**Kick-off: automatic wall plastering machine**

Our plastering customers spray mortar quickly, then lose the time again levelling it by hand from trestles. They need a hand-pushed, battery-driven machine that draws a levelling blade up a freshly sprayed wall, and that sets itself plumb first.

**The work**
- Blade 1,300 mm wide, reaching 3 m above the floor. It starts no higher than 320 mm; the strip below is finished by hand.
- One pass, up and down, in 20 s or less.
- The wall pushes the blade back with up to 200 N at any height. On the way up, the mortar can drag on it as hard.
- The machine catches and carries 22 kg of surplus mortar.
- Finished face plumb within 3 mm over the stroke, on floors up to 2 degrees out in any direction.

**The site**
- It goes through door openings 700 mm wide and 2,000 mm high, made ready without tools.
- No more than 220 kg, so that two people can push it up a van ramp.
- Wet mortar, water splashes and dust all day.
- An 8-hour shift on one charge, at about one pass a minute. Customers already own 48 V chargers. The main drive is rated at 750 W, which our service stock covers.
- Nothing may drop or run away when the machine is stopped or loses power.

**Business**
- 300 machines a year.
- Works cost of 6,500 euros at most.
- We are a sheet-metal and welding shop with a small machining section. We weld steel but not aluminium, and this volume won't pay for press tools or moulds.

Please come back with a layout, the load cases behind it, and an honest list of whatever falls short.

The designer's answer:

**What the numbers ask for**

The blade must work at 3 m, yet the machine must pass under 2 m. The hardest load is 200 N from the wall at full height. It turns the machine backward about the floor with 200 × 3.0 = 600 N m. The lift carries the moving parts, 22 kg of mortar and 200 N of drag.

**Three metres through a two-metre door**

A single column would stand about 3 m tall and have to be laid down at every door. Three short stages would fold lower than the door requires, for another set of rails and more play. I choose two: a fixed mast, and a stage that slides up it with the blade carriage on its front. Closed, the machine is 1,910 mm high. The carriage has 1,460 mm of travel on the stage and the stage adds 1,260 mm, so the blade's edge runs from 287 to 3,007 mm.

**One rope for both movements**

A winch for each movement would need a second servo, gearbox, brake and drum. The cost aim speaks against it. Instead, one 3 mm rope runs over the mast's head, under the stage's foot, over its head and under the carriage, then back over the stage's head and under its foot to a load cell on the mast. Carriage and stage both hang in two falls, so the lighter carriage rises first and then lifts the stage. The head therefore stays down until the edge passes 1,747 mm.

I estimate 58 kg of moving parts. With the mortar and drag, the rope carries (80 × 9.81 + 200) / 2 = 490 N, a twelfth of its 5.8 kN breaking load. On the drum's 91 mm rope circle that is 22 N m. The 750 W servo gives 2.4 × 15 × 0.84 = 30 N m through a 15:1 worm gearbox. At 2,250 rpm the blade moves at 0.36 m/s. A spring brake in the servo holds the load when power goes. The controller must slow the blade where the carriage meets the stage, or the jolt trips the load cell.

**Guides that stay straight**

Four size 20 profile rails lie on the stage: two behind for the mast's blocks, two on its sides for the carriage. The mast's blocks are 260 mm apart. At full height a central push of 200 N puts 200 × 1,562 / 260 = 1.2 kN on the upper pair, or 0.6 kN a block against a rated 17.8 kN.

The stage is a 6063 extrusion, 210 × 45.5 mm over its shoulders and 1,780 mm long, which helps the mass limit. All four rail seats are milled in one set-up, leaving shoulders to locate the rails. The steel block pads are faced after welding, because the weld would pull a finished face out of flat.

**Plumbing the mast, not the machine**

Jacks under the corners would have to lift the whole 195 kg at each strip. I tilt only the mast. A cradle rolls on two 20 mm pins in the chassis; the mast pitches on two 16 mm pins in the cradle. The rear strut's foot sits on the same cradle, so the strut stays in one plane.

Each axis has a self-locking 2 kN electric cylinder:
- Pitch needs 200 × 2.67 = 534 N m. The cylinder gives 2,000 × 0.341 = 681 N m at mid-stroke, and at least 670 N m anywhere within ±4 degrees.
- Roll is worst with all the mortar and drag at one end of the blade: (216 + 200) × 0.65 = 270 N m. The cylinder gives 2,000 × 0.183 = 365 N m at mid-stroke, and at least 355 N m anywhere within ±3 degrees.

The inclinometer is on the mast itself, so it reads what the blade follows.

**Standing against the wall**

Two 200 mm front wheels run in welded forks and two castors follow. An actuator presses a grooved shoe on each front tyre with 750 N. Even at a friction of 0.3 the pair holds 450 N, more than twice the wall's push.

With the castors turned under, the estimated centre of mass lies 0.30 m ahead of their contact, which resists tipping with 195 × 9.81 × 0.30 = 570 N m. The front tyres also need load to grip. At a friction of 0.7 on a level floor, 200 N can be held only up to about 2.2 m; at 0.4, where it is wet, up to about 1.7 m. Outriggers would cure this but add a job at every strip. Yet 600 N m at full height beats those 570, so a pair must be added, its reach worked out for 200 N at 3 m on a wet floor 2 degrees out. Until then the controller must keep the force to 140 N above 2 m (in the wet, 130 N above 1.7 m), less where the floor falls away from the wall. Even with outriggers it must keep the raised mast within 1 degree of plumb. The model that follows lacks this and the other changes I ask for, and all of them hold up its release.

**A blade that comes off by hand**

The blade is a hollow aluminium beam with a bevelled strip of 450 HB wear steel, raked at 15 degrees. A folded trough behind it catches the surplus. Beam and trough lift off together after four wing nuts, and two dowels square them again. The blade's arms are held by fit bolts in holes reamed through arm and carriage together; ordinary clearance holes would let a load on one end slip the blade out of level.

**Splashes, leads and the stop button**

The electrics stand in a sheet-steel cabinet over the frame, with a floor pan, a seal round the door, seals round the cradle's cheeks and a bellows round the strut. A 48 V, 32 Ah battery sits low inside. Coiled leads serve the lift's sensors, and a plain one the inclinometer. The servo's leads hang in a loop with in-line plugs, so the mast can come off. The stop button cuts the winch and cylinders; the wheel brakes have their own supply and still close.

**Made by a welding shop**

Frames are sawn tube and laser-cut plate, welded in steel and powder coated. Cabinet and console are laser cut and folded. Aluminium is screwed, never welded. Sheaves, pins and drum are turned from bar. Whether your machining section can mill the 1,780 mm stage and face the welded mast must be asked; if not, both are sent out. Rails, bearings, gearbox, servo, cylinders, wheels and electrics are bought. The two extrusions need dies, but no piece needs a press tool or a mould.

**Assembly and service**

Brakes, wheels, cradle, cylinders and battery go on the coated frame. The cabinet, already fitted out, is lowered over them. The mast arrives from the front with its stage and winch, and is pinned to the cradle. The strut then closes at a round joint with four M6 screws above the roof, so the mast can later come off without opening the cabinet's roof. The blade goes on last.

**Check against the brief**

- Blade 1,300 mm, reach 3 m: met on a level floor, 3,007 mm. On one 2 degrees out the blade's uphill end loses up to 734 × sin 2° = 26 mm: missed there, so the flag that ends the stroke must sit 20 mm lower on the stage. The head stands 163 mm above the edge, so under a ceiling the blade stops about 200 mm short; whether that strip may be finished by hand is yours to say.
- Lowest start 320 mm: met, 287 mm, or 313 mm at the downhill end.
- Pass in 20 s: met at full speed, 2 × 2,720 / 357 = 15 s of travel. The finish at that speed, and the time lost where the blade must slow above 2 m (1.7 m in the wet), are to be tested.
- 200 N at any height: missed. Guides and drives carry it, but the machine holds it only to about 2.2 m on a dry, level floor, and less high where the floor is wet or falls away from the wall.
- 22 kg of mortar: met for weight, which the sums above include, and for room: 0.137 × 0.130 × 1.36 m is 24 litres, against about 12. The trough's ends are open, so a heap there can spill; steel end plates must be welded on.
- Plumb within 3 mm: to be tested. The sensor's 0.01 degree is 0.5 mm over the stroke. How far mast and stage bend under the push must be worked out first; if that takes up the rest, they must be stiffened.
- Floors 2 degrees out: met for setting the mast plumb, with 3 in roll and 4 in pitch.
- Door opening: met, 578 mm over the axle bolts with the blade off and the castors trailing, and 1,910 mm high.
- Mass 220 kg: to be checked. The model has 195 kg, which leaves 25 kg for all the changes I ask for, and those are not weighed yet. On a van ramp the blade's side must face uphill; facing down, the machine stands on 12 degrees at most.
- Splashes and dust: to be tested. The door's open corners can let a little water in, so they must be welded shut.
- 8-hour shift: to be tested. 480 passes at about 4 kJ take 0.53 kWh of the battery's 1.5 kWh, before the controls and tilt drives.
- 48 V and 750 W: met by rating. Whether the customers' chargers suit a lithium iron phosphate pack and its 10 A charging fuse is to be tested.
- Nothing drops or runs away: the load and tilt are held by a spring brake and self-locking cylinders. The wheel brakes lock once closed, but need power to close, so a sudden loss of supply while rolling is a gap: missed there. Spring-closed brakes that power holds open must replace them, with a lever to hold them open by hand when the battery is flat. They must bite gradually, as 195 × 9.81 × tan 12° = 407 N at the front tyres already lifts the castors and the present shoes give 450 N or more; a test must show that they stop the rolling machine, on a van ramp too, without tipping it.
- 6,500 euros: not costed. Parts, hours and the changes must be priced for 300 machines a year before release. The single winch, bought rails and lack of press tools serve it.

Three more weaknesses. One rope carries everything, and nothing catches the stage if it breaks. Six sheaves bend it at every pass, so its life and when to replace it must be worked out. Stage and carriage each need a catch that grips when the rope goes slack, proved by a drop test with a full trough. On the way down only weight moves the blade, so stiff mortar can hold it up; the load cell then stops the winch. If trials show this, the mast must tilt the blade clear of the wall before it comes down. And let go at walking pace against a 20 mm sill, the machine can tip forward onto the blade's arms. Sills need a ramp. Rollers must be added ahead of the front wheels to catch it, their reach and height worked out for sills and for a van ramp taken blade first.

design.py (build123d, millimetres) builds the pieces and their assembly, and ends with product, the parts list, where each made piece names the folder of its shop programs. Its other words: bodies: what moves as one, the first standing still; joins: how the copies of a body hold; joints: a tree, each at 0 in the pose drawn; stops: copies that meet at the end of a range; loops: pins that close a linkage; couples: gears, screws, belts and cables; rolls: how it runs on the floor; cables: drawn only; order: each copy with the way it comes from, and how far; show: about six seconds of the product at work; along: threaded on before the wire is fixed; bends: pressed aside as the other moves; carries: the load of its use; yearly: how many are made in a year; spec: the ratings, loads, sizes and flows of such a product; drives: what moves each axis; tools: tool points with their payload; unit: two parts of one bought reducer or screw; tolerances: datums, sizes and fits that matter, by piece. Part 1 of 5:

FILE: design.py
"""Wall plastering robot: a hand-pushed chassis with a self-plumbing telescopic mast that lifts a 1300 screed blade to 3 m."""
import math
from functools import cache

from build123d import *


# x to the right, y toward the wall, z up; y = 0 is the cabinet's rear face.
# ---- stock
SKIN, SHEET, STRIP, FLAT, PLATE, HEAVY, THICK = 1.52, 1.9, 3.04, 4.76, 6.35, 9.53, 12.7
TUBE, TUBE_WALL, TUBE_R = 40, 3, 4

# ---- chassis
HALF_W, FRAME_L, FRAME_TOP = 275, 610, 300
FRAME_Z, FRAME_UNDER = FRAME_TOP - TUBE / 2, FRAME_TOP - TUBE
SIDE_RAIL_W = 80
TRACK = HALF_W - SIDE_RAIL_W / 2
MEMBER_L = 2 * (HALF_W - SIDE_RAIL_W)
CABINET_L = 435
MEMBER_Y = (TUBE / 2, CABINET_L - TUBE / 2)
WHEEL_D, WHEEL_W, RIM_D, WHEEL_RIBS, AXLE_D = 200, 46, 166, 8, 12
AXLE_Y, AXLE_Z = 532, WHEEL_D / 2
FORK_GAP = SIDE_RAIL_W - 2 * PLATE
CHEEK_TOP, CHEEK_NOSE = (449, 606), 32
CHEEK_HOLE, CHEEK_PLUG = (30, 88), (-32, 48)  # from the axle
CASTOR_Y, CASTOR_TRAIL, CASTOR_TURN, CASTOR_CROWN, STEM_D = 45, 45, -10, 18, 16
CASTOR_BOSS_D, BRAKE_PAD = 25, (62, 98)
BRAKE_Y, BRAKE_Z, BRAKE_ROD, BRAKE_FOOT = 527, FRAME_TOP + PLATE, 20, 6
BRAKE_GAP, BRAKE_BITE, BRAKE_STROKE = 5, 2, 10  # the current limit stalls the shoe at 750 N, about 2 deep in the tyre; the rest of the stroke follows wear
BRAKE_HOLES = [(x, y) for x in (-24, 24) for y in (-41, 41)]
SHOE_D, SHOE_H, SHOE_GROOVES, SHOE_GROOVE_DEEP = 44, 16, (-9, 0, 9), 1
UPSTAND_H, UPSTAND_PLAY, UPSTAND_LEAD, SKIRT_Z = 24, 0.8, 5, FRAME_TOP + 13
FLOOR_DEEP, FLOOR_LAP = 12, 6
SIDE_SCREWS_Y = [32 + 93 * k for k in range(5)]
UPSTAND_Y = SIDE_SCREWS_Y[2]
REAR_SCREWS_X = [123 * k for k in range(-2, 3)]

# ---- battery
BATTERY, BATTERY_AT, TRAY_H = (170, 240, 220), (-172, 200), 25
BEARER_X, BEARER_T, TIE_ROD_Y, TIE_ROD_L = -150, 12, 134, 250
BATTERY_TOP = FRAME_TOP + SHEET + BATTERY[2]

# ---- roll cradle and tilt cylinders
ROLL_PIN_D, BOSS_D, BOSS_H, BOSS_FLATS, ROLL_BUSH = 20, 56, 7, 42, (20, 23, 21.5, 30, 1.5)
END_PLAY = 0.5  # beside each bush's flange, for the welded frames' scatter and their coat
SPINE_Y = (TUBE + ROLL_BUSH[4] + END_PLAY, CABINET_L - TUBE - ROLL_BUSH[4] - END_PLAY)
BEAM_Y, BEAM_H = 365, 60
PITCH_Y, PITCH_Z, PITCH_PIN_D, PITCH_BUSH = 480, 335, 16, (16, 18, 17, 24, 1)
PIVOT_HALF, PIVOT_D = 111, 25
CRADLE_HALF = PIVOT_HALF + PITCH_BUSH[4] + END_PLAY
PIN_FLANGE_D, PIN_FLANGE_H, PIN_SCREWS = 44, 6, 30
CYLINDER_PINS, CYLINDER_STROKE, CLEVIS_PIN, CLEVIS_W, CYLINDER_ROD = 245, 50, 10, 29.6, 25
LUG_Z, LUG_R = 335, 13
ROLL_LUG_X, ROLL_LEAN, LEVER_REACH = 215, 41, 40
LEVER_X = ROLL_LUG_X - CYLINDER_PINS * math.cos(math.radians(ROLL_LEAN))
LEVER_Z = LUG_Z + CYLINDER_PINS * math.sin(math.radians(ROLL_LEAN))
ROLL_RANGE, PITCH_RANGE, ROLL_STROKE = 3, 4, 20

# ---- cabinet
ROOF_Z, SHOULDER_R = 818, 55
CABINET_H = ROOF_Z - FRAME_TOP
FRONT_Y = 417  # the front panel and the roof's notch stand back for the mast's pitch
NOTCH_HALF = 148
SLOT_X, SLOT, SEAL_T, SEAL_LAP, SEAL_WIPE = CRADLE_HALF + HEAVY / 2, (26, 80), 1.5, 10, 0.6  # the cradle's cheeks leave by two sealed slots
DOOR_Y, DOOR_Z, DOOR_GAP, DOOR_DEEP = (48, 413), (345, 755), 2, 16
SPONGE_T = 4  # the door's seal
DOOR_L, DOOR_H = DOOR_Y[1] - DOOR_Y[0] - 2 * DOOR_GAP, DOOR_Z[1] - DOOR_Z[0] - 2 * DOOR_GAP
DOOR_MID = (sum(DOOR_Y) / 2, sum(DOOR_Z) / 2)
HINGE_IN, HINGE_Y = 8, DOOR_Y[0] + DOOR_GAP + 12
LATCH_Y, LATCH_D = 373, 19
PANEL_STUDS = [(y, z) for y in (-165, 165) for z in (-180, 0, 180)]
STRUT_HOLE, STRUT_HOLE_R, STRUT_HOLE_Y = (108, 126), 8, 227  # clears the strut with both cylinders at their ends
BELLOWS_H, BELLOWS_FOLDS = 128, 9
BELLOWS_SCREWS = [(x, y) for x in (-72, 72) for y in (-40, 40)]
ROOF_GROMMET, FRONT_GROMMETS = (125, 105), [(-175, 775), (-235, 370), (235, 370)]
RELIEF_OFF = 29  # from each grommet to the mount that its leads are tied to
CHARGER_AT = (200, 700)

# ---- console; places on its face are (x, distance up the slope)
CONSOLE_HALF, CONSOLE_Y, CONSOLE_H, CONSOLE_LIP, SLOPE = 203, (2, 158), 198, 22, 55.5
FACE_L = (CONSOLE_H - CONSOLE_LIP) / math.sin(math.radians(SLOPE))
CREST_Y = CONSOLE_Y[0] + FACE_L * math.cos(math.radians(SLOPE))
CONSOLE_FLANGE, CONSOLE_NUT_X = 22, 190
CONSOLE_FEET_Y, COVER_SCREWS_Z = (33, 117), (45, 178)
SCREEN, SCREEN_CUT, SCREEN_S, BEZEL_H = (206, 148), (192, 138), 124, 5
BUTTON_HOLE, STOP_BUTTON = 22.3, (-158, 180)
BUTTONS = [(-158, 129), (-158, 78), (-41, 25), (41, 25)]  # power, plumb, up, down
GAUGE, GAUGE_CUT, GAUGE_AT = (56, 25), (51, 20), (143, 20)
HANDLE_X, HANDLE_S, HANDLE_D, HANDLE_RISE, HANDLE_R = 187, (15, 197), 16, 48, 24
GUARD_HALF, GUARD_S, GUARD_T, GUARD_UP = 119, (41, 203), 3, 7
GUARD_HINGE_X, GUARD_HINGE_L, GUARD_HINGE_HOLES, LEAF_T = 68, 40, 24, 1.5
GUARD_FEET = [(-41, 45.5), (41, 45.5)]
PLUG_X, PLUG_Z, SOCKET_D = 95, (92, 139), 21

# ---- electrical plate; places are (x, z)
POST_L, POSTS = 15, [(x, z) for x in (-195, 195) for z in (520, 775)]
E_PLATE, E_PLATE_Z, E_PLATE_Y = (416, 285), 647.5, SKIN + POST_L + STRIP
# name: place, body (width, height, depth), terminals in each of its two rows
UNITS = {"Servo drive": ((-112, 715), (130, 95, 42), 8), "PLC": ((110, 715), (120, 90, 60), 10), "Breaker": ((0, 715), (36, 80, 62), 2),
         "Converter": ((-125, 605), (105, 72, 32), 4), "Contactor": ((-12, 605), (50, 60, 55), 3), "Braking resistor": ((-120, 535), (110, 36, 20), 2),
         "Fuse holder": ((0, 535), (36, 40, 36), 3)}
EAR, EAR_T, LEDGE, LEDGE_DOWN = 7, 4, 12, 10
BOARD, BOARD_AT, BOARD_HOLES, BOARD_T, STANDOFF_L = (130, 80), (112, 595), (120, 70), 1.6, 10
BOARD_OUTPUTS, BOARD_INLETS, BOARD_SIGNALS, BOARD_ROW = (-39, -13, 13, 39), (-42, 42), 0, 33  # terminal blocks along its long edges

# ---- fixed mast
UPRIGHT_X, MAST_Z = 90, (60, 1790)
MAST_BACK, MAST_FRONT = PITCH_Y - TUBE / 2, PITCH_Y + TUBE / 2
TIE_L, TIES_Z = 2 * UPRIGHT_X - TUBE, (MAST_Z[0] + 30, 520, 1170, 1394)
TOP_TIE_Z = MAST_Z[1] - TUBE / 2
PAD_W, PAD_H, PAD_STOCK, BLOCKS_Z = 242, 78, 7.94, (1445, 1705)  # both pads are faced and drilled in one set-up, after welding
SENSORS, SENSOR_D = [(-13, 1690), (13, 1720)], 12
SHAFT_Z, SHAFT_D, SHAFT_L = 1650, 20, 216
PILLOW_H, PILLOW_L, PILLOW_BOLTS, PILLOW_FOOT = 70, 127, 95, 13  # pillow block UCPH204
SHAFT_Y = MAST_BACK - THICK - PILLOW_H
WEAR_Z, WEAR_SCREWS, WEAR_SPAN, WEAR_W, WEAR_LEAD, WEAR_SEAT = 80, 20, (-22, 28), 60, 5, 6
LEVEL_Z, LEVEL_SCREWS = 1510, 46
HUB_AT, HUB_SCREWS, HUB_H = (-18, 1457), 67, 20  # sensor distributor
TIE_MOUNTS = [(-34, TIES_Z[3]), (0, TIES_Z[3]), (UPRIGHT_X, 1400), (UPRIGHT_X, 1366), (-UPRIGHT_X, 1540), (-UPRIGHT_X, 1366)]
PAD_MOUNT = (34, 1432)

# ---- strut
STRUT_LEAN, COLLAR_D, COLLAR_SCREWS = 10.5, 88, 68
STRUT_FOOT_Y = SHAFT_Y - (SHAFT_Z - LUG_Z) * math.tan(math.radians(STRUT_LEAN))
STRUT_L = (SHAFT_Z - LUG_Z) / math.cos(math.radians(STRUT_LEAN))
COLLAR_S, STRUT_OVER = 925, 22  # along the strut from its foot pin; past the shaft
SOCKET_S, SOCKET_L, SOCKET_OD, SOCKET_DEEP = CYLINDER_PINS - 38, 66, 40, 54

# ---- profile rails, size 20: M5 at 60; flanged blocks M6 at 53 x 40, narrow blocks M5 x 6 deep at 32 x 36
RAIL_W, RAIL_H, RAIL_PITCH, RAIL_SINK, GUIDE_H, BLOCK_L, BLOCK_STEEL = 20, 17.5, 60, 8.5, 30, 77.5, 50.5
WIDE_HOLES, NARROW_HOLES, NARROW_DEEP = (40, 53), (36, 32), 6

# ---- sliding stage
STAGE_HALF, STAGE_DEEP, STAGE_WALL, STAGE_WEB, STAGE_SEAT, STAGE_Z, STAGE_L = 103.5, 44, 3, 5.5, 7.5, 45, 1780
STAGE_BACK = MAST_FRONT + PLATE + GUIDE_H
STAGE_TOP = STAGE_Z + STAGE_L
SEAT_STOCK, SHOULDER_W = 1.5, 3  # milled off all four rail seats in one set-up; what stays is each rail's reference shoulder
RAIL_HOLES = [20 + RAIL_PITCH * k for k in range(30)]
RAIL_DROP = 9  # the rear rails run on past the foot plate: 110 of them stay under the lower blocks at full stroke, 10 on the buffer
RAIL_STOP, STAGE_VENT = (26, 26, 10), (35, 1240)
SIDE_RAIL_Y = STAGE_BACK + 27
WEB_X, RIB_X = 64, 22
PORTS = [(x, y) for x in (-WEB_X, WEB_X) for y in (12, 34)]
FREE_LIFT, STAGE_TRAVEL = 1460, 1360  # the carriage runs to the stage's head before the stage leaves its stops
STROKE = 2720  # the blade's; the upper travel switch ends it before the stage meets its buffer
FLAG, FLAG_SCREWS = (12, 40), 24
FLAGS = [(SENSORS[0][0], SENSORS[0][1]), (SENSORS[1][0], SENSORS[1][1] - STROKE + FREE_LIFT)]
BUFFER_D, BUFFER_H, BUFFER_STUD = 20, 15, 9
STOP_SCREW_L = 80
STOP_Y, STOP_ARM_W, STOP_ARM_Z, STOP_ARM_FEET = PITCH_Y, 18, (1866, 1884), (551, 568)

# ---- rope and sheaves
# One rope runs from the drum over the mast's head, under the stage's foot, over its head and under the carriage, and then back over the stage's head
# and under its foot to a load cell on the mast. Carriage and stage both hang in two falls, so the lighter carriage rises first and then takes the stage along
ROPE_D, SMALL, LARGE, SHEAVE_RIM_H, SHEAVE_W, SHEAVE_BEARING = 3, 66, 90, 4, 11, (12, 28, 8)  # SMALL and LARGE are the sheaves' diameters at the rope
SHEAVE_OUT, PILOT_D, PILOT_DEEP = 7, 16, 1.5  # from a bracket's face to the rope; the recess that a sleeve stands in
SLEEVE_H = PILOT_DEEP + SHEAVE_OUT - SHEAVE_BEARING[2] / 2
KEEPER_D, KEEPER_L, KEEPER_IN = 5, 24, 9
KEEPER_R = {d: d / 2 + SHEAVE_RIM_H + KEEPER_D / 2 + 1 for d in (SMALL, LARGE)}
MAST_SHEAVE, BRACKET_SLOT, BRACKET_FLOOR, BRACKET_FOOT, BRACKET_SINK = (26, 478, 1835), 14, 4, 12, 7.5
BRACKET_BOLTS_Z = (TOP_TIE_Z - 9, TOP_TIE_Z + 9)
FOOT_X, FOOT_SHEAVES_Z = MAST_SHEAVE[0] - SMALL / 2, {LARGE: 106, SMALL: 204}  # the large sheave's falls pass the small one
FOOT_BAR, FOOT_BAR_Z = (60, 10), (46, 240)
FOOT_BOLTS = [(x, z) for x in (-22, 22) for z in (70, 146, 222)]
ACCESS_D = 11
LIFT_X, LIFT_Y, HEAD_SHEAVE_Z = LARGE / 2, 560, 1873
LIFT_FRONT = LIFT_Y + SMALL / 2
ANCHOR, ANCHOR_Z = (-54, 517), BLOCKS_Z[1] - PAD_H / 2 - HEAVY
CELL_D, CELL_L, CELL_STUD = 16, 30, 19  # load cell
ANCHOR_BUFFER_Y, ANCHOR_TONGUE, STOP_BLOCK = 521, 14, (16, 18, 34)
LAND_H, LAND_OVER = 6, 4  # the strip of the upper pad that is left unfaced along the anchor plate's weld
LAND_X = (ANCHOR[0] - CELL_D / 2 - LAND_OVER, ANCHOR_TONGUE + LAND_OVER)
STOP_BLOCK_Z = ANCHOR_Z - BUFFER_H - STAGE_TRAVEL - STOP_BLOCK[2] / 2
HEAD_BLOCK_SCREWS = [(x, 561) for x in (-22, 22)]
EYE_Z, EYE_SCREWS, EYE_T = 1888, 25.4, 11  # ceiling sensor

# ---- winch: worm gearbox size 40 (bore 18, spigot 60, four M6 x 9 deep on a 75 circle), 80 mm servo (pilot 70, four M6 on a 90 circle, shaft 19 x 35)
WINCH_Y, WINCH_Z, WINCH_PLATE_Z = 377, 1010, (870, 1150)
GEARBOX_X, GEARBOX_W, GEARBOX_HALF, GEARBOX_PCD, GEARBOX_BORE, WORM_OFF, GEAR_RATIO = -47, 73, 50, 75, 18, 40, 15
GEARBOX_SPIGOT, GEARBOX_SPIGOT_H, GEARBOX_DEEP, SPIGOT_PLAY = 60, 3, 9, 0.5
MOTOR_W, MOTOR_L, MOTOR_PCD, MOTOR_PILOT = 80, 140, 90, 70  # the frame that a braked 750 W servo is sold in
QUILL_OVER, MOTOR_SEAT, MOTOR_FLANGE, MOTOR_CAP = 2.5, 72, 10, 20
DRUM_D, DRUM_X, DRUM_L, DRUM_FLANGE_D, DRUM_BORE, DRUM_PCD, GROOVE_PITCH = 90, -24, 84, 124, 20, 66, 3.5
ROPE_GUARD, ROPE_GUARD_SCREWS = (DRUM_L - 4, 20, 28), 56
OUTBOARD_X, OUTBOARD_BOLTS = DRUM_X + DRUM_L + 19, 90  # flange bearing UCFL204
KEY, KEY_L, KEY_SINK, KEY_RISE, SHAFT_PLAY = 6, 40, 3.5, 2.8, 0.02  # parallel keys to DIN 6885
WINCH_SHAFT_X = (GEARBOX_X - GEARBOX_W - QUILL_OVER + 1, OUTBOARD_X + 47)
SHAFT_COLLAR = (DRUM_X + DRUM_L, DRUM_X + DRUM_L + 8)
KEYS_X = (GEARBOX_X - GEARBOX_W / 2, DRUM_X + DRUM_L / 2)
CLAMP_R, CLAMP_SCREWS, CLAMP_T, CLAMP_GROOVE, GROOVE_W = 55.5, 20, 7.5, -5.6, 3.175
DRUM_ROPE_D, GROOVE_START, ROPE_SLOT = DRUM_D + 1, 20, 40

# ---- carriage and blade
SHIM_T = 0.46  # under each block; picked from 0.3 to 0.61 so that the carriage closes without side load
CARRIAGE_X, CARRIAGE_BLOCKS_Z, CARRIAGE_Z = STAGE_HALF + GUIDE_H + SHIM_T, (115, 300), (STAGE_Z + BUFFER_H, 335)
ROPE_BAR_T, ROPE_BAR_H, ROPE_BAR_Z, ROPE_BAR_SCREWS = 20, 40, 250, 24
ROPE_BAR_Y = (LIFT_FRONT + SHEAVE_OUT, LIFT_FRONT + SHEAVE_OUT + ROPE_BAR_T)
CROSS_PLATE_T, CROSS_PLATE_TOP, CROSS_SCREWS_Z = THICK, 216, (156, 174, 192)
TROUGH_Y, TROUGH_Z, TROUGH_TOP, TROUGH_L, TROUGH_CORNER, TROUGH_LIP = (646, 783), 142, 272, 1360, 28, 19
ARM_W, ARM_H, ARM_Y, ARM_SCREWS_Y = 36, 20, (588, 817), (600, 636)
BLADE_L, BLADE_W, BLADE_T, BLADE_RAKE, BLADE_SCREWS_X = 1300, 60, 4.76, 15, [200 * k for k in range(-3, 4)]
BLADE_BEAM_W, BLADE_TOE, BLADE_BEAM_TOP = 20, 34, 273
# Blade and trough lift off as one after four wing nuts, for doorways and washing; two dowels behind the beam square it again
BEAM_STUD_Y, BEAM_STUD_IN, DOWEL_D, DOWEL_L, DOWEL_HOLE = 12, 10, 6, 28, 5.98
TROUGH_STUDS_X, TROUGH_STUDS_Z, TROUGH_STUD_L, STUD_SLOT = (-70, 70), 195, 25, 11.113
POST_AT, POST_D = (95, 608), 20
BUFFER_POST_L = STAGE_TOP - ROPE_BAR_Z - ROPE_BAR_H / 2 - FREE_LIFT - BUFFER_H
FOOT_BUFFER_X = CARRIAGE_X + 1

# ---- standard fasteners, by thread
PITCH_OF = {3: 0.5, 4: 0.7, 5: 0.8, 6: 1, 8: 1.25, 10: 1.5, 12: 1.75, 16: 2}
CLEAR = {3: 3.4, 4: 4.5, 5: 5.5, 6: 6.6, 8: 9, 10: 11, 12: 13, 16: 17}
CAP_HEAD = {3: (5.5, 2.5), 4: (7, 3), 5: (8.5, 4), 6: (10, 5), 8: (13, 6), 10: (16, 8)}
BUTTON_HEAD = {3: (5.7, 2), 4: (7.6, 2.5), 5: (9.5, 3), 6: (10.5, 4), 8: (14, 5)}
HEXAGON = {3: (5.5, 2.4), 4: (7, 3.2), 5: (8, 4.7), 6: (10, 5.2), 8: (13, 6.8), 10: (16, 8.4), 12: (18, 10.8), 16: (24, 14.8)}
WASHER = {4: (4.3, 9, 0.8), 5: (5.3, 10, 1), 6: (6.4, 12, 1.6), 8: (8.4, 16, 1.6), 10: (10.5, 20, 2), 12: (13, 24, 2.5), 16: (17, 30, 3)}
LARGE_WASHER = (8.4, 24, 2)
SHOULDER_SCREW = {5: (4, 8, 9, 4, 2.5), 10: (8, 13, 16, 7, 5)}  # thread, its length, head, its height, key
FIT_BOLT_D, FIT_BOLT_L, FIT_BOLT_THREAD = 9, 60, 16.5  # fit bolt DIN 609 M8, shank k6: it holds the blade arms in holes reamed H7
CLINCH_HOLE, THREAD_DEEP, SPRING_PIN, HEX_HEAD = 5.4, 14, 6, 0.66

X, Y, Z = Vector(1, 0, 0), Vector(0, 1, 0), Vector(0, 0, 1)
BASED = (Align.CENTER, Align.CENTER, Align.MIN)
HUNG = (Align.CENTER, Align.CENTER, Align.MAX)
SIDES = (-1, 1)


# ================================================================ features
def on(origin, way=Z, across=None):
    """A place with its z along way and its x along across."""
    way = Vector(way)
    return Plane(origin=origin, z_dir=way, x_dir=across or (Y if abs(way.X) > 0.9 else X)).location


def polar(radius, angle):
    return radius * math.cos(math.radians(angle)), radius * math.sin(math.radians(angle))


def ring_of(circle, first=45, count=4):
    return [polar(circle / 2, first + 360 / count * k) for k in range(count)]


def grid(along, across):
    return [(a * along / 2, b * across / 2) for a in SIDES for b in SIDES]


def block(xs, ys, zs, mode=Mode.ADD):
    with Locations((sum(xs) / 2, sum(ys) / 2, sum(zs) / 2)):
        Box(abs(xs[1] - xs[0]), abs(ys[1] - ys[0]), abs(zs[1] - zs[0]), mode=mode)


def rod(points, way, d, length, mode=Mode.ADD):
    with Locations(*[on(p, way) for p in points]):
        Cylinder(d / 2, length, align=BASED, mode=mode)


def bore(points, way, d, depth):
    rod(points, way, d, depth, Mode.SUBTRACT)


def drilled(points, way, d, depth):
    """Blind holes that end in the drill's point."""
    bore(points, way, d, depth)
    with Locations(*[on(Vector(p) + Vector(way) * depth, way) for p in points]):
        Cone(d / 2, 0, 0.3 * d, align=BASED, mode=Mode.SUBTRACT)


def tapped(points, way, d, depth):
    """Blind threads, drilled three pitches deeper."""
    drilled(points, way, round(d - PITCH_OF[d] + 0.01, 1), depth + 3 * PITCH_OF[d])
    bore(points, way, d, depth)


def sink_of(d):
    return 2.24 * d + 0.2


def countersunk(points, way, d, depth):
    bore(points, way, CLEAR[d], depth)
    with Locations(*[on(p, way) for p in points]):
        Cone(sink_of(d) / 2, 0, sink_of(d) / 2, align=BASED, mode=Mode.SUBTRACT)


def hexagon(place, flats, height, mode=Mode.ADD):
    extrude(place * Face(Wire.make_polygon([polar(flats / math.sqrt(3), 60 * k) for k in range(6)])), amount=height, mode=mode)


def outline(corners):
    """A sketch through corners (x, y), or (x, y, radius) where one is rounded."""
    with BuildSketch() as sketch:
        Polygon(*[c[:2] for c in corners], align=None)
        for x, y, radius in [c for c in corners if len(c) == 3]:
            fillet(sketch.vertices().sort_by_distance((x, y, 0))[0], radius)
    face = sketch.face()
    return face if face.normal_at().Z > 0 else -face


def folded(path, t, r):
    """The section of a bent sheet: t thick to the left of path, with inside radius r."""
    points = [Vector(p) for p in path]
    ways = [(b - a).normalized() for a, b in zip(points, points[1:])]
    near, far = [], []
    for p, a, b in zip(points, ways[:1] + ways, ways + ways[-1:]):
        q, turn = p + Z.cross(a + b) * (t / (1 + a.dot(b))), a.cross(b).Z
        radii = [(), ()] if abs(turn) < 1e-9 else [(r + t,), (r,)] if turn > 0 else [(r,), (r + t,)]
        near.append((p.X, p.Y, *radii[0]))
        far.append((q.X, q.Y, *radii[1]))
    return outline(near + far[::-1])


def turned(profile):
    """Revolves a half section, given as (radius, z), about z."""
    revolve(Plane.XZ * outline(profile), Axis.Z)


def box_section(w, h):
    with BuildSketch() as section:
        RectangleRounded(w, h, TUBE_R)
        RectangleRounded(w - 2 * TUBE_WALL, h - 2 * TUBE_WALL, TUBE_R - TUBE_WALL, mode=Mode.SUBTRACT)
    return section.face()


def holes(points, d):
    with Locations(*points):
        Circle(d / 2, mode=Mode.SUBTRACT)


def pan(length, width, deep, t):
    """A sheet on z = 0 with four flanges folded up; its corners stay open."""
    gap = 2 * t + 1
    with BuildPart() as part:
        for plane, span, run in ((Plane.XZ, length, width), (Plane.YZ, width, length)):
            extrude(plane * folded([(-span / 2, deep), (-span / 2, 0), (span / 2, 0), (span / 2, deep)], t, t), amount=run / 2 - gap, both=True)
    return part.part


def thread(male, d, start, end, pitch=None):
    return {"male": male, "d": d, "pitch": pitch or PITCH_OF[d], "from": list(start), "to": list(end)}


# ================================================================ chassis
def make_side_rail():
    with BuildPart() as rail:
        extrude(Plane.XZ.offset(-STRIP) * box_section(SIDE_RAIL_W, TUBE), amount=-(FRAME_L - 2 * STRIP))
        bore([(0, CASTOR_Y, TUBE / 2)], -Z, CASTOR_BOSS_D, TUBE)
        bore([(0, BRAKE_Y, TUBE / 2)], -Z, BRAKE_ROD + 0.5, TUBE)  # takes the side load off the brake's rod
    return rail.part


def make_castor_boss():
    """Welded through the side rail, so that the castor's nut clamps solid metal."""
    with BuildPart() as boss:
        Cylinder(CASTOR_BOSS_D / 2, TUBE, align=BASED)
        bore([(0, 0, 0)], Z, STEM_D + 0.5, TUBE)
    return boss.part


def tapped_pad(size, screws, d, passage=0):
    """Welded on a tube, whose own wall is too thin for threads."""
    with BuildPart() as pad:
        with BuildSketch():
            RectangleRounded(*size, 3)
            holes(screws, d)
            if passage:
                holes([(0, 0)], passage)
        extrude(amount=PLATE)
    return pad.part


def make_brake_pad():
    return tapped_pad(BRAKE_PAD, BRAKE_HOLES, 5, BRAKE_ROD + 2)


def make_rail_cap():
    with BuildPart() as cap:
        with BuildSketch():
            RectangleRounded(SIDE_RAIL_W, TUBE, TUBE_R)
        extrude(amount=STRIP)
    return cap.part


def make_cross_member():
    with BuildPart() as member:
        extrude(Plane.YZ * box_section(TUBE, TUBE), amount=MEMBER_L / 2, both=True)
        bore([(0, -TUBE / 2, 0)], Y, ROLL_PIN_D, TUBE)
        bore([(0, 0, TUBE / 2)], -Z, SPRING_PIN, TUBE)
    return member.part


def make_battery_bearer():
    with BuildPart() as bearer:
        Box(TUBE, CABINET_L - 2 * TUBE, BEARER_T, align=HUNG)
        bore([(0, BATTERY_AT[1] + s * TIE_ROD_Y - CABINET_L / 2, 0) for s in SIDES], -Z, 6, BEARER_T)
    return bearer.part


def make_wheel_cheek():
    """Origin on the axle; x toward the wall, y up."""
    back, front, top = CHEEK_TOP[0] - AXLE_Y, CHEEK_TOP[1] - AXLE_Y, FRAME_UNDER - AXLE_Z
    with BuildPart() as cheek:
        with BuildSketch():
            add(outline([(back, top), (-CHEEK_NOSE, -26, 24), (CHEEK_NOSE, -26, 24), (front, top - 16, 20), (front, top)]))
            holes([(0, 0)], AXLE_D + 0.4)
            holes([CHEEK_HOLE], 18)
            holes([CHEEK_PLUG], 25)
        extrude(amount=PLATE)
    return cheek.part


def upstand(screws, over, lead=0):
    """Welded on its inner side only. Origin under the middle screw; z toward the cabinet's skirt, which a 30 degree lead-in steers down."""
    with BuildPart() as strip:
        top = [(UPSTAND_H, PLATE - lead * math.tan(math.radians(30)))] if lead else []
        extrude(Plane.YZ * outline([(0, 0), (UPSTAND_H, 0), *top, (UPSTAND_H - lead, PLATE), (0, PLATE)]), amount=screws[-1] + over, both=True)
        bore([(u, SKIRT_Z - FRAME_TOP, 0) for u in screws], Z, 4, PLATE)
    return strip.part


def make_side_upstand():
    return upstand([y - UPSTAND_Y for y in SIDE_SCREWS_Y], 8, UPSTAND_LEAD)


def make_rear_upstand():
    return upstand(REAR_SCREWS_X, 10)


def make_floor_pan():
    """Shuts the cabinet from below, clear of the cradle; its corners drain."""
    return pan(MEMBER_L + 2 * FLOOR_LAP, CABINET_L - 2 * TUBE + 2 * FLOOR_LAP, FLOOR_DEEP, SHEET)


def lug(foot, pin):
    """An eye for a cylinder's clevis on a foot of that width; the pin lies at (x, y) from the foot's middle."""
    with BuildPart() as eye:
        with BuildSketch():
            add(outline([(-foot / 2, 0), (foot / 2, 0), (pin[0] + LUG_R, pin[1] + LUG_R, LUG_R - 2), (pin[0] - LUG_R, pin[1] + LUG_R, LUG_R - 2)]))
            holes([pin], CLEVIS_PIN)
        extrude(amount=PLATE / 2, both=True)
    return eye.part


def make_cylinder_lug():
    return lug(32, (0, LUG_Z - FRAME_TOP))


def make_roll_lever():
    return lug(70, (LEVER_REACH, LEVER_Z - FRAME_TOP - BEAM_H))


def make_battery_tray():
    return pan(BATTERY[0] + 9, BATTERY[1] + 9, TRAY_H, SHEET)


def make_battery_bar():
    with BuildPart() as bar:
        with BuildSketch():
            RectangleRounded(30, 2 * TIE_ROD_Y + 24, 5)
            holes([(0, s * TIE_ROD_Y) for s in SIDES], CLEAR[6])
        extrude(amount=PLATE)
    return bar.part


def make_brake_shoe():
    with BuildPart() as shoe:
        Cylinder(SHOE_D / 2, SHOE_H, align=BASED)
        chamfer(shoe.edges().filter_by(GeomType.CIRCLE), 1)
        bore([(0, 0, 0)], Z, 10, SHOE_H)
        with Locations(*[Rot(0, 0, turn) * Pos(0, y) for turn in (0, 90) for y in SHOE_GROOVES]):  # crossed grooves bite through slurry on the tyre
            Box(SHOE_D, GROOVE_W, SHOE_GROOVE_DEEP, align=BASED, mode=Mode.SUBTRACT)
    return shoe.part


# ================================================================ roll cradle
ROLL_PIN_L, PITCH_PIN_L = TUBE + 23, HEAVY + 18


def headed_pin(bore_d, length, head_d, head_h):
    r = bore_d / 2 - 0.02
    return [(0, -length), (r - 1, -length), (r, 1 - length), (r, 0), (head_d / 2, 0), (head_d / 2, head_h - 1), (head_d / 2 - 1, head_h), (0, head_h)]


ROLL_PIN = headed_pin(ROLL_PIN_D, ROLL_PIN_L, BOSS_D, BOSS_H)
PITCH_PIN = headed_pin(PITCH_PIN_D, PITCH_PIN_L, PIN_FLANGE_D, PIN_FLANGE_H)


def make_roll_pin():
    with BuildPart() as pin:
        turned(ROLL_PIN)
        for s in SIDES:
            block((-BOSS_D / 2, BOSS_D / 2), (s * BOSS_FLATS / 2, s * BOSS_D), (0, BOSS_H), Mode.SUBTRACT)
        bore([(0, -ROLL_PIN_D / 2, -TUBE / 2)], Y, SPRING_PIN, ROLL_PIN_D)
    return pin.part


def make_pitch_pin():
    with BuildPart() as pin:
        turned(PITCH_PIN)
        bore([(s * PIN_SCREWS / 2, 0, 0) for s in SIDES], Z, CLEAR[5], PIN_FLANGE_H)
    return pin.part


def make_cradle_spine():
    half = (SPINE_Y[1] - SPINE_Y[0]) / 2
    with BuildPart() as spine:
        Box(TUBE, 2 * half, TUBE)
        for s in SIDES:
            drilled([(0, s * half, 0)], -s * Y, ROLL_BUSH[1], 25)
    return spine.part


def make_cradle_beam():
    with BuildPart() as beam:
        extrude(Plane.YZ * box_section(TUBE, BEAM_H), amount=CRADLE_HALF, both=True)
        bore([(-60, 0, -BEAM_H / 2)], Z, 6, TUBE_WALL)  # vent
    return beam.part


def make_cradle_cheek():
    """Origin on the pitch axis; x toward the wall, y up."""
    back, step = BEAM_Y - TUBE / 2 - 7 - PITCH_Y, BEAM_Y + TUBE / 2 + 5 - PITCH_Y
    low, high, nose = FRAME_TOP - 7 - PITCH_Z, FRAME_TOP + BEAM_H + 7 - PITCH_Z, 25
    with BuildPart() as cheek:
        with BuildSketch():
            add(outline([(back, low, 5), (step, low, 4), (step, -nose, 5), (nose, -nose, 20), (nose, nose, 20), (step, high, 20), (back, high, 5)]))
            holes([(0, 0)], PITCH_PIN_D)
            holes([(s * PIN_SCREWS / 2, 0) for s in SIDES], 5)
        extrude(amount=HEAVY)
    return cheek.part


# ================================================================ cabinet
def make_cabinet_shell():
    """Both sides and the roof in one sheet. Origin in the middle of the rear lower edge."""
    with BuildPart() as shell:
        extrude(Plane.XZ * folded([(HALF_W, 0), (HALF_W, CABINET_H), (-HALF_W, CABINET_H), (-HALF_W, 0)], SKIN, SHOULDER_R - SKIN), amount=-CABINET_L)
        with BuildSketch(Plane.YZ):
            with Locations((DOOR_MID[0], DOOR_MID[1] - FRAME_TOP)):
                RectangleRounded(DOOR_Y[1] - DOOR_Y[0], DOOR_Z[1] - DOOR_Z[0], 2)
            with Locations(*[(y, SKIRT_Z - FRAME_TOP) for y in SIDE_SCREWS_Y]):
                Circle(CLEAR[5] / 2)
        extrude(amount=HALF_W, both=True, mode=Mode.SUBTRACT)
        with BuildSketch(Plane.XY.offset(CABINET_H)):
            with Locations((0, STRUT_HOLE_Y)):
                RectangleRounded(*STRUT_HOLE, STRUT_HOLE_R)
            with Locations((0, FRONT_Y + SKIN + 20)):
                RectangleRounded(2 * NOTCH_HALF, 40, 8)
        extrude(amount=-SKIN, mode=Mode.SUBTRACT)
        bore([(x, STRUT_HOLE_Y + y, CABINET_H) for x, y in BELLOWS_SCREWS], -Z, CLINCH_HOLE, SKIN)
        bore([(s * CONSOLE_NUT_X, y, CABINET_H) for s in SIDES for y in CONSOLE_FEET_Y], -Z, CLEAR[5], SKIN)
        bore([(*ROOF_GROMMET, CABINET_H)], -Z, 30, SKIN)
    return shell.part


def end_panel():
    half, top, r = HALF_W - SKIN, CABINET_H - SKIN, SHOULDER_R - SKIN
    return outline([(-half, 0), (half, 0), (half, top, r), (-half, top, r)])


def make_rear_panel():
    with BuildPart() as panel:
        with BuildSketch():
            add(end_panel())
            holes([(x, SKIRT_Z - FRAME_TOP) for x in REAR_SCREWS_X], CLEAR[5])
        extrude(amount=SKIN)
    return panel.part


def make_front_panel():
    with BuildPart() as panel:
        with BuildSketch():
            add(end_panel())
            with Locations(*[(s * SLOT_X, 0) for s in SIDES]):
                RectangleRounded(SLOT[0], 2 * SLOT[1], 5, mode=Mode.SUBTRACT)
            holes([(x, z - FRAME_TOP) for x, z in FRONT_GROMMETS], 30)
            holes([(CHARGER_AT[0], CHARGER_AT[1] - FRAME_TOP)], SOCKET_D + 0.3)
        extrude(amount=SKIN)
    return panel.part


def make_slot_seal():
    """Glued on the front panel; its lips lie against the cradle's cheek."""
    with BuildPart() as seal:
        with BuildSketch():
            RectangleRounded(SLOT[0] + 2 * SEAL_LAP, SLOT[1] + SEAL_LAP, 3, align=(Align.CENTER, Align.MIN))
            Rectangle(HEAVY - 2 * SEAL_WIPE, 2 * (BEAM_H + 8), mode=Mode.SUBTRACT)
        extrude(amount=SEAL_T)
    return seal.part


def make_door_seal():
    """Glued inside the shell; it bridges the door's gap and wipes on its flanges. In the door's coordinates."""
    back, front, high = -DOOR_L / 2 - DOOR_GAP - SEAL_LAP, FRONT_Y - 0.5 - DOOR_MID[0], DOOR_H / 2 + DOOR_GAP + SEAL_LAP
    with BuildPart() as seal:
        with BuildSketch():
            add(outline([(back, -high, 3), (front, -high, 3), (front, high, 3), (back, high, 3)]))
            Rectangle(DOOR_L - 2 * SEAL_WIPE, DOOR_H - 2 * SEAL_WIPE, mode=Mode.SUBTRACT)
            with Locations(*[(HINGE_Y - DOOR_MID[0], s * (DOOR_H / 2 + 2)) for s in SIDES]):  # clears the hinge lugs
                RectangleRounded(32, 12, 1, mode=Mode.SUBTRACT)
        extrude(amount=SPONGE_T)
    return seal.part


def make_door():
    """Origin in the middle of its outer face; x toward the latch, z into the cabinet."""
    with BuildPart() as door:
        add(pan(DOOR_L, DOOR_H, DOOR_DEEP, SKIN))
        bore([(HINGE_Y - DOOR_MID[0], -DOOR_H / 2, HINGE_IN)], Y, 5.2, DOOR_H)
        bore([(LATCH_Y - DOOR_MID[0], 0, 0)], Z, LATCH_D + 0.3, SKIN)
    return door.part


def make_hinge_lug():
    """Origin on the door's axis; its edge at -x is welded to the shell."""
    with BuildPart() as eye:
        with BuildSketch():
            add(outline([(SKIN - HINGE_IN, -14), (9, -14, 4), (9, 14, 4), (SKIN - HINGE_IN, 14)]))
            holes([(0, 0)], 4)
        extrude(amount=PLATE)
    return eye.part


def make_latch_keeper():
    """An angle on the front panel: the door shuts on it, and the latch's tongue turns behind it."""
    with BuildPart() as keeper:
        extrude(folded([(24, 0), (0, 0), (0, -22)], SKIN, SKIN), amount=60, both=True)
    return keeper.part


def make_side_panel():
    with BuildPart() as panel:
        with BuildSketch():
            RectangleRounded(DOOR_L, DOOR_H, 2)
        extrude(amount=SKIN)
    return panel.part


def make_panel_frame():
    with BuildPart() as frame:
        with BuildSketch():
            RectangleRounded(DOOR_L + 10, DOOR_H + 18, 4)
            RectangleRounded(DOOR_L - 56, DOOR_H - 40, 10, mode=Mode.SUBTRACT)
            holes(PANEL_STUDS, 6.6)
        extrude(amount=SKIN)
    return frame.part


def make_plate_post():
    with BuildPart() as post:
        Cylinder(6, POST_L, align=BASED)
        bore([(0, 0, 0)], Z, 5, POST_L)
    return post.part


def make_electrical_plate():
    """x across the cabinet, y up; the units stand on its face at z = 0."""
    with BuildPart() as plate:
        with BuildSketch():
            RectangleRounded(*E_PLATE, 6)
            holes([(x, z - E_PLATE_Z) for x, z in POSTS], CLEAR[6])
            holes([(x + s * (size[0] / 2 + EAR), z - E_PLATE_Z) for (x, z), size, _ in UNITS.values() for s in SIDES], CLINCH_HOLE)
            holes([(BOARD_AT[0] + x, BOARD_AT[1] + z - E_PLATE_Z) for x, z in grid(*BOARD_HOLES)], 3)
        extrude(amount=STRIP)
    return plate.part


def make_bellows_strip():
    with BuildPart() as strip:
        with BuildSketch():
            RectangleRounded(16, 110, 3)
            holes([(0, y) for _, y in BELLOWS_SCREWS[:2]], CLEAR[4])
        extrude(amount=SKIN)
    return strip.part


def make_driver_board():
    with BuildPart() as board:
        with BuildSketch():
            Rectangle(*BOARD)
            holes(grid(*BOARD_HOLES), 3.2)
        extrude(amount=BOARD_T)
    return board.part


# ================================================================ console; origin on the roof, at the cabinet's rear edge
CONSOLE = Location((0, 0, ROOF_Z))
FACE = on((0, CONSOLE_Y[0], CONSOLE_LIP), (0, *polar(1, SLOPE + 90)))
COVER_Y = CONSOLE_Y[1] - SKIN
GUARD_HINGE_Y = CREST_Y - (GUARD_UP + GUARD_T) / math.sin(math.radians(SLOPE))  # where the guard's top meets the console's
GUARD_HINGE_S = FACE_L - (GUARD_UP + GUARD_T) / math.tan(math.radians(SLOPE))
LEAF_REACH = (26, 16)  # from that corner to the screws of the fixed and the moving leaf
GUARD_SCREWS_X = [a * GUARD_HINGE_X + b * GUARD_HINGE_HOLES / 2 for a in SIDES for b in SIDES]


def make_console_top():
    with BuildPart() as top:
        path = [(COVER_Y, CONSOLE_H), (CREST_Y, CONSOLE_H), (CONSOLE_Y[0], CONSOLE_LIP), (CONSOLE_Y[0], 0)]
        extrude(Plane.YZ * folded(path, SKIN, SKIN), amount=CONSOLE_HALF, both=True)
        with BuildSketch(Plane(FACE)):
            with Locations((0, SCREEN_S)):
                Rectangle(*SCREEN_CUT)
            with Locations(GAUGE_AT):
                Rectangle(*GAUGE_CUT)
            with Locations(STOP_BUTTON, *BUTTONS):
                Circle(BUTTON_HOLE / 2)
            with Locations(*[(s * HANDLE_X, u) for s in SIDES for u in HANDLE_S]):
                Circle(CLEAR[6] / 2)
        extrude(amount=-SKIN, mode=Mode.SUBTRACT)
        bore([(x, GUARD_HINGE_Y + LEAF_REACH[0], CONSOLE_H) for x in GUARD_SCREWS_X], -Z, CLEAR[3], SKIN)
    return top.part


def make_console_side_left():
    """Origin on its outer face; two flanges turn inward, to carry the cover and to stand on the roof."""
    inset, low = SKIN * math.tan(math.radians(SLOPE / 2)), SKIN * math.tan(math.radians(45 - SLOPE / 2))
    corner, bend, back, top = 5, 2 * SKIN, CONSOLE_Y[0] + SKIN, CONSOLE_H - SKIN
    with BuildPart() as side:
        extrude(Plane.YZ * outline([(back, bend), (COVER_Y - bend, bend), (COVER_Y - bend, top), (CREST_Y + inset, top, SKIN), (back, CONSOLE_LIP - low, SKIN)]), amount=SKIN)
        extrude(Plane.XZ.offset(-back) * folded([(0, 2 * bend), (0, 0), (CONSOLE_FLANGE, 0)], SKIN, SKIN), amount=back + corner - COVER_Y)
        extrude(Plane.XY.offset(corner) * folded([(CONSOLE_FLANGE, COVER_Y), (0, COVER_Y), (0, COVER_Y - 2 * bend)], SKIN, SKIN), amount=top - corner)
        block((0, SKIN), (COVER_Y - corner, COVER_Y), (0, corner), Mode.SUBTRACT)
        block((10, CONSOLE_FLANGE), (48, 72), (0, SKIN), Mode.SUBTRACT)  # the key reaches the handle's screws through these notches
        block((10, CONSOLE_FLANGE), (COVER_Y - SKIN, COVER_Y), (146, 166), Mode.SUBTRACT)
        bore([(CONSOLE_HALF - CONSOLE_NUT_X, y, 0) for y in CONSOLE_FEET_Y], Z, CLINCH_HOLE, SKIN)
        bore([(CONSOLE_HALF - CONSOLE_NUT_X, COVER_Y, z) for z in COVER_SCREWS_Z], -Y, CLINCH_HOLE, SKIN)
    return side.part


def make_console_side_right():
    with BuildPart() as side:
        add(mirror(make_console_side_left(), Plane.YZ, mode=Mode.PRIVATE))
    return side.part


def make_console_cover():
    with BuildPart() as cover:
        with BuildSketch():
            with Locations((0, CONSOLE_H / 2)):
                RectangleRounded(2 * CONSOLE_HALF, CONSOLE_H, 2)
            holes([(s * CONSOLE_NUT_X, z) for s in SIDES for z in COVER_SCREWS_Z], CLEAR[5])
            holes([(PLUG_X, z) for z in PLUG_Z], SOCKET_D + 0.3)
        extrude(amount=SKIN)
    return cover.part


def make_handle():
    """Stands on z = 0, along y from its lower foot."""
    span = HANDLE_S[1] - HANDLE_S[0]
    with BuildPart() as handle:
        with BuildLine(Plane.YZ) as path:
            FilletPolyline((0, 0), (0, HANDLE_RISE), (span, HANDLE_RISE), (span, 0), radius=HANDLE_R)
        with BuildSketch():
            Circle(HANDLE_D / 2)
        sweep(path=path.line)
        tapped([(0, 0, 0), (0, span, 0)], Z, 6, 12)
    return handle.part


BACKING_W, BACKING_EDGE = 24, CONSOLE_HALF - SKIN - HANDLE_X


def make_handle_backing():
    """Welded under the console's face and to its side. Origin midway between the handle's feet; x outward."""
    span = HANDLE_S[1] - HANDLE_S[0]
    with BuildPart() as backing:
        with BuildSketch():
            with Locations((BACKING_EDGE - BACKING_W / 2, 0)):
                RectangleRounded(BACKING_W, span + 16, 3)
            holes([(0, s * span / 2) for s in SIDES], CLEAR[6])
        extrude(amount=FLAT)
    return backing.part


def make_screen_guard():
    """In the coordinates of the console's face."""
    with BuildPart() as guard:
        with BuildSketch():
            with Locations((0, sum(GUARD_S) / 2)):
                RectangleRounded(2 * GUARD_HALF, GUARD_S[1] - GUARD_S[0], 5)
        extrude(amount=GUARD_T)
        bore([(x, GUARD_HINGE_S - LEAF_REACH[1], 0) for x in GUARD_SCREWS_X], Z, CLEAR[3], GUARD_T)
    return guard.part


# ================================================================ fixed mast
def make_upright():
    """Origin on the pitch axis."""
    with BuildPart() as upright:
        extrude(Plane.XY.offset(MAST_Z[0] - PITCH_Z) * box_section(TUBE, TUBE), amount=MAST_Z[1] - MAST_Z[0])
        bore([(-TUBE / 2, 0, 0)], X, PIVOT_D, TUBE)
    return upright.part


def make_upright_cap():
    with BuildPart() as cap:
        with BuildSketch():
            RectangleRounded(TUBE, TUBE, TUBE_R)
            holes([(0, 0)], 6)
        extrude(amount=PLATE)
    return cap.part


def make_mast_tie():
    with BuildPart() as bar:
        extrude(Plane.YZ * box_section(TUBE, TUBE), amount=TIE_L / 2, both=True)
        bore([(0, 0, -TUBE / 2)], Z, 6, TUBE_WALL)  # vent
    return bar.part


def make_inclinometer_pad():
    return tapped_pad((LEVEL_SCREWS + 14, 32), ring_of(LEVEL_SCREWS, 0, 2), 4)


def make_bracket_pad():
    return tapped_pad((20, TUBE), [(0, z - TOP_TIE_Z) for z in BRACKET_BOLTS_Z], 6)


def make_wear_pad():
    return tapped_pad((WEAR_W, -2 * WEAR_SPAN[0]), ring_of(WEAR_SCREWS, 90, 2), 5)


def make_top_tie():
    with BuildPart() as bar:
        add(make_mast_tie())
        bore([(MAST_SHEAVE[0], -TUBE / 2, z - TOP_TIE_Z) for z in BRACKET_BOLTS_Z], Y, CLEAR[6], TUBE)
    return bar.part


def make_pivot_bar():
    with BuildPart() as bar:
        Cylinder(PIVOT_D / 2, 2 * PIVOT_HALF)
        for s in SIDES:
            drilled([(0, 0, s * PIVOT_HALF)], -s * Z, PITCH_BUSH[1], 21)
    return bar.part


def block_pad(level, more, d):
    """Origin on its milled face, between the two blocks; x across, y up."""
    with BuildPart() as pad:
        with BuildSketch():
            RectangleRounded(PAD_W, PAD_H, 3)
            holes([(s * UPRIGHT_X + x, z) for s in SIDES for z, x in grid(*WIDE_HOLES)], CLEAR[6])
            holes([(x, z - level) for x, z in more], d)
        extrude(amount=PLATE)
    return pad.part


def make_lower_block_pad():
    return block_pad(BLOCKS_Z[0], [(HUB_AT[0] + s * HUB_SCREWS / 2, HUB_AT[1]) for s in SIDES], 4)


def make_upper_block_pad():
    with BuildPart() as pad:
        add(block_pad(BLOCKS_Z[1], SENSORS, SENSOR_D + 0.4))
        block(LAND_X, (-PAD_H / 2, LAND_H - PAD_H / 2), (PLATE - PAD_STOCK, 0))
    return pad.part


def make_anchor_plate():
    """Origin under the mast's front face. One tongue carries the load cell and one the buffer; the rope's falls pass beside them."""
    (x, y), buffer, r, root = (ANCHOR[0], ANCHOR[1] - MAST_FRONT), ANCHOR_BUFFER_Y - MAST_FRONT, CELL_D / 2, 12
    with BuildPart() as plate:
        with BuildSketch():
            add(outline([(x - r, 0), (ANCHOR_TONGUE, 0), (ANCHOR_TONGUE, buffer + 10, 6), (-ANCHOR_TONGUE, buffer + 10, 6), (-ANCHOR_TONGUE, root, 4),
                         (x + r, root, 4), (x + r, y + r, r - 1), (x - r, y + r, r - 1)]))
            holes([(x, y)], CLEAR[6])
            holes([(0, buffer)], 6)
        extrude(amount=HEAVY)
    return plate.part


def make_bearing_pad():
    with BuildPart() as pad:
        with BuildSketch():
            RectangleRounded(TUBE - 4, PILLOW_L, 3)
            holes([(0, s * PILLOW_BOLTS / 2) for s in SIDES], 10)
        extrude(amount=THICK)
    return pad.part

def make_winch_plate():
    """Origin level with the drum's axis; one corner is cut away for the servo."""
    half, (low, high) = UPRIGHT_X + TUBE / 2 - 8, (z - WINCH_Z for z in WINCH_PLATE_Z)
    side, step = GEARBOX_X + (MOTOR_W - GEARBOX_W) / 2 + 4, GEARBOX_HALF + 6
    with BuildPart() as plate:
        with BuildSketch():
            add(outline([(-half, low, 4), (half, low, 4), (half, high, 4), (side, high, 4), (side, step, 4), (-half, step, 4)]))
            holes([(DRUM_X + DRUM_L / 2 + s * ROPE_GUARD_SCREWS / 2, 0) for s in SIDES], CLEAR[6])
        extrude(amount=PLATE)
    return plate.part


def make_rope_guard():
    """Stands half a rope's thickness off the turns, so that slack ones can't leave the drum's groove."""
    with BuildPart() as guard:
        Box(*ROPE_GUARD, align=BASED)
        tapped([(s * ROPE_GUARD_SCREWS / 2, 0, 0) for s in SIDES], Z, 6, 16)
    return guard.part


def winch_cheek(half, nose, shaft, screws, d, thick):
    """Origin on the drum's axis; x toward the mast, y up."""
    reach = MAST_BACK - PLATE - WINCH_Y
    with BuildPart() as cheek:
        with BuildSketch():
            add(outline([(reach, -half), (reach, half), (-nose, half, 22), (-nose, -half, 22)]))
            holes([(0, 0)], shaft)
            holes(screws, d)
        extrude(amount=thick)
    return cheek.part


def make_gearbox_cheek():
    return winch_cheek(GEARBOX_HALF, 46, GEARBOX_SPIGOT + SPIGOT_PLAY, ring_of(GEARBOX_PCD), CLEAR[6], HEAVY)


def make_bearing_cheek():
    return winch_cheek(60, 32, 32, ring_of(OUTBOARD_BOLTS, 90, 2), 10, THICK)


WEAR_H = GUIDE_H - RAIL_H - 0.4


def make_wear_block():
    """Backs the foot of a rear rail while the stage is down. Origin on its pad, z toward the rail."""
    (low, top), high = WEAR_SPAN, WEAR_H
    with BuildPart() as pad:
        extrude(Plane.YZ * outline([(low, 0), (top, 0), (top, high - WEAR_LEAD * math.tan(math.radians(30))), (top - WEAR_LEAD, high), (low, high)]), amount=WEAR_W / 2, both=True)
        bore([(0, s * WEAR_SCREWS / 2, high) for s in SIDES], -Z, CLEAR[5], high)
        bore([(0, s * WEAR_SCREWS / 2, high) for s in SIDES], -Z, 10, high - WEAR_SEAT)
    return pad.part


def make_sheave_bracket():
    """A fork that sits on the top tie. Origin in the sheave's middle; x toward the wall, y up."""
    back, seat, foot = MAST_BACK - MAST_SHEAVE[1], MAST_Z[1] - MAST_SHEAVE[2], TOP_TIE_Z - 18 - MAST_SHEAVE[2]
    rear, front, top, half = back - BRACKET_FOOT, 16, KEEPER_R[SMALL] + 6.5, CLEVIS_W / 2
    bolts = [(rear, z - MAST_SHEAVE[2], 0) for z in BRACKET_BOLTS_Z]
    with BuildPart() as bracket:
        extrude(outline([(rear, foot, 2), (back, foot), (back, seat, 3.5), (front, seat), (front, top, 8), (rear, top, 8)]), amount=half, both=True)
        with BuildSketch(Plane.YZ):
            with Locations((top, 0)):
                SlotOverall(2 * (top - seat - BRACKET_FLOOR), BRACKET_SLOT)
        extrude(amount=-rear, both=True, mode=Mode.SUBTRACT)
        bore([(0, 0, -half)], Z, CLEVIS_PIN, CLEVIS_W)
        bore([(0, KEEPER_R[SMALL], -half)], Z, KEEPER_D, CLEVIS_W)
        bore(bolts, X, CLEAR[6], BRACKET_FOOT)
        bore(bolts, X, ACCESS_D, BRACKET_SINK)
    return bracket.part


SHEAVE_LIP = (SHEAVE_W - SHEAVE_BEARING[2]) / 2
SHEAVE_SEAT = SHEAVE_BEARING[1] / 2 - 0.008  # 28 N7: the outer ring turns under its load
SHEAVE_BORE = [(SHEAVE_SEAT + 0.5, SHEAVE_W / 2), (SHEAVE_SEAT, SHEAVE_W / 2 - 0.5), (SHEAVE_SEAT, SHEAVE_LIP - SHEAVE_W / 2), (12, SHEAVE_LIP - SHEAVE_W / 2), (12, -SHEAVE_W / 2)]


def sheave_groove(d):
    rim, root = d / 2 + SHEAVE_RIM_H, (d - ROPE_D) / 2
    return [(rim, -3.2), (root, -1.6), (root, 1.6), (rim, 3.2)]


def sheave(d):
    with BuildPart() as wheel:
        turned([(d / 2 + SHEAVE_RIM_H, -SHEAVE_W / 2), *sheave_groove(d), (d / 2 + SHEAVE_RIM_H, SHEAVE_W / 2), *SHEAVE_BORE])
    return wheel.part


def make_sheave():
    return sheave(SMALL)


def make_large_sheave():
    return sheave(LARGE)


def sleeve_profile(foot, seat):
    """A foot that bears on the inner ring only, and the ring's seat."""
    wide, r = PILOT_D / 2 - 0.03, SHEAVE_BEARING[0] / 2 - 0.005
    return [(wide, 0), (wide, foot), (r, foot), (r, foot + seat - 0.5), (r - 0.5, foot + seat)]


SLEEVE_BORE, SLEEVE = 8.2, sleeve_profile(SLEEVE_H, SHEAVE_BEARING[2] - 0.2)
FORK_SLEEVE_H = (BRACKET_SLOT - SHEAVE_BEARING[2]) / 2 - 0.15
FORK_SLEEVE = sleeve_profile(FORK_SLEEVE_H, SHEAVE_BEARING[2] / 2 - 0.1)


def sleeve(profile, d):
    with BuildPart() as bush:
        turned([(d / 2, 0), *profile, (d / 2, profile[-1][1])])
    return bush.part


def make_sheave_sleeve():
    return sleeve(SLEEVE, SLEEVE_BORE)


def make_fork_sleeve():
    return sleeve(FORK_SLEEVE, CLEVIS_PIN)


# ================================================================ strut; z along it from its foot pin
def make_strut_socket():
    """Takes the pitch cylinder's rod. Origin at its mouth."""
    with BuildPart() as socket:
        Cylinder(SOCKET_OD / 2, SOCKET_L, align=BASED)
        drilled([(0, 0, 0)], Z, CYLINDER_ROD, SOCKET_DEEP)
        bore([(0, -SOCKET_OD / 2, CYLINDER_PINS - SOCKET_S)], Y, CLEVIS_PIN, SOCKET_OD)
    return socket.part
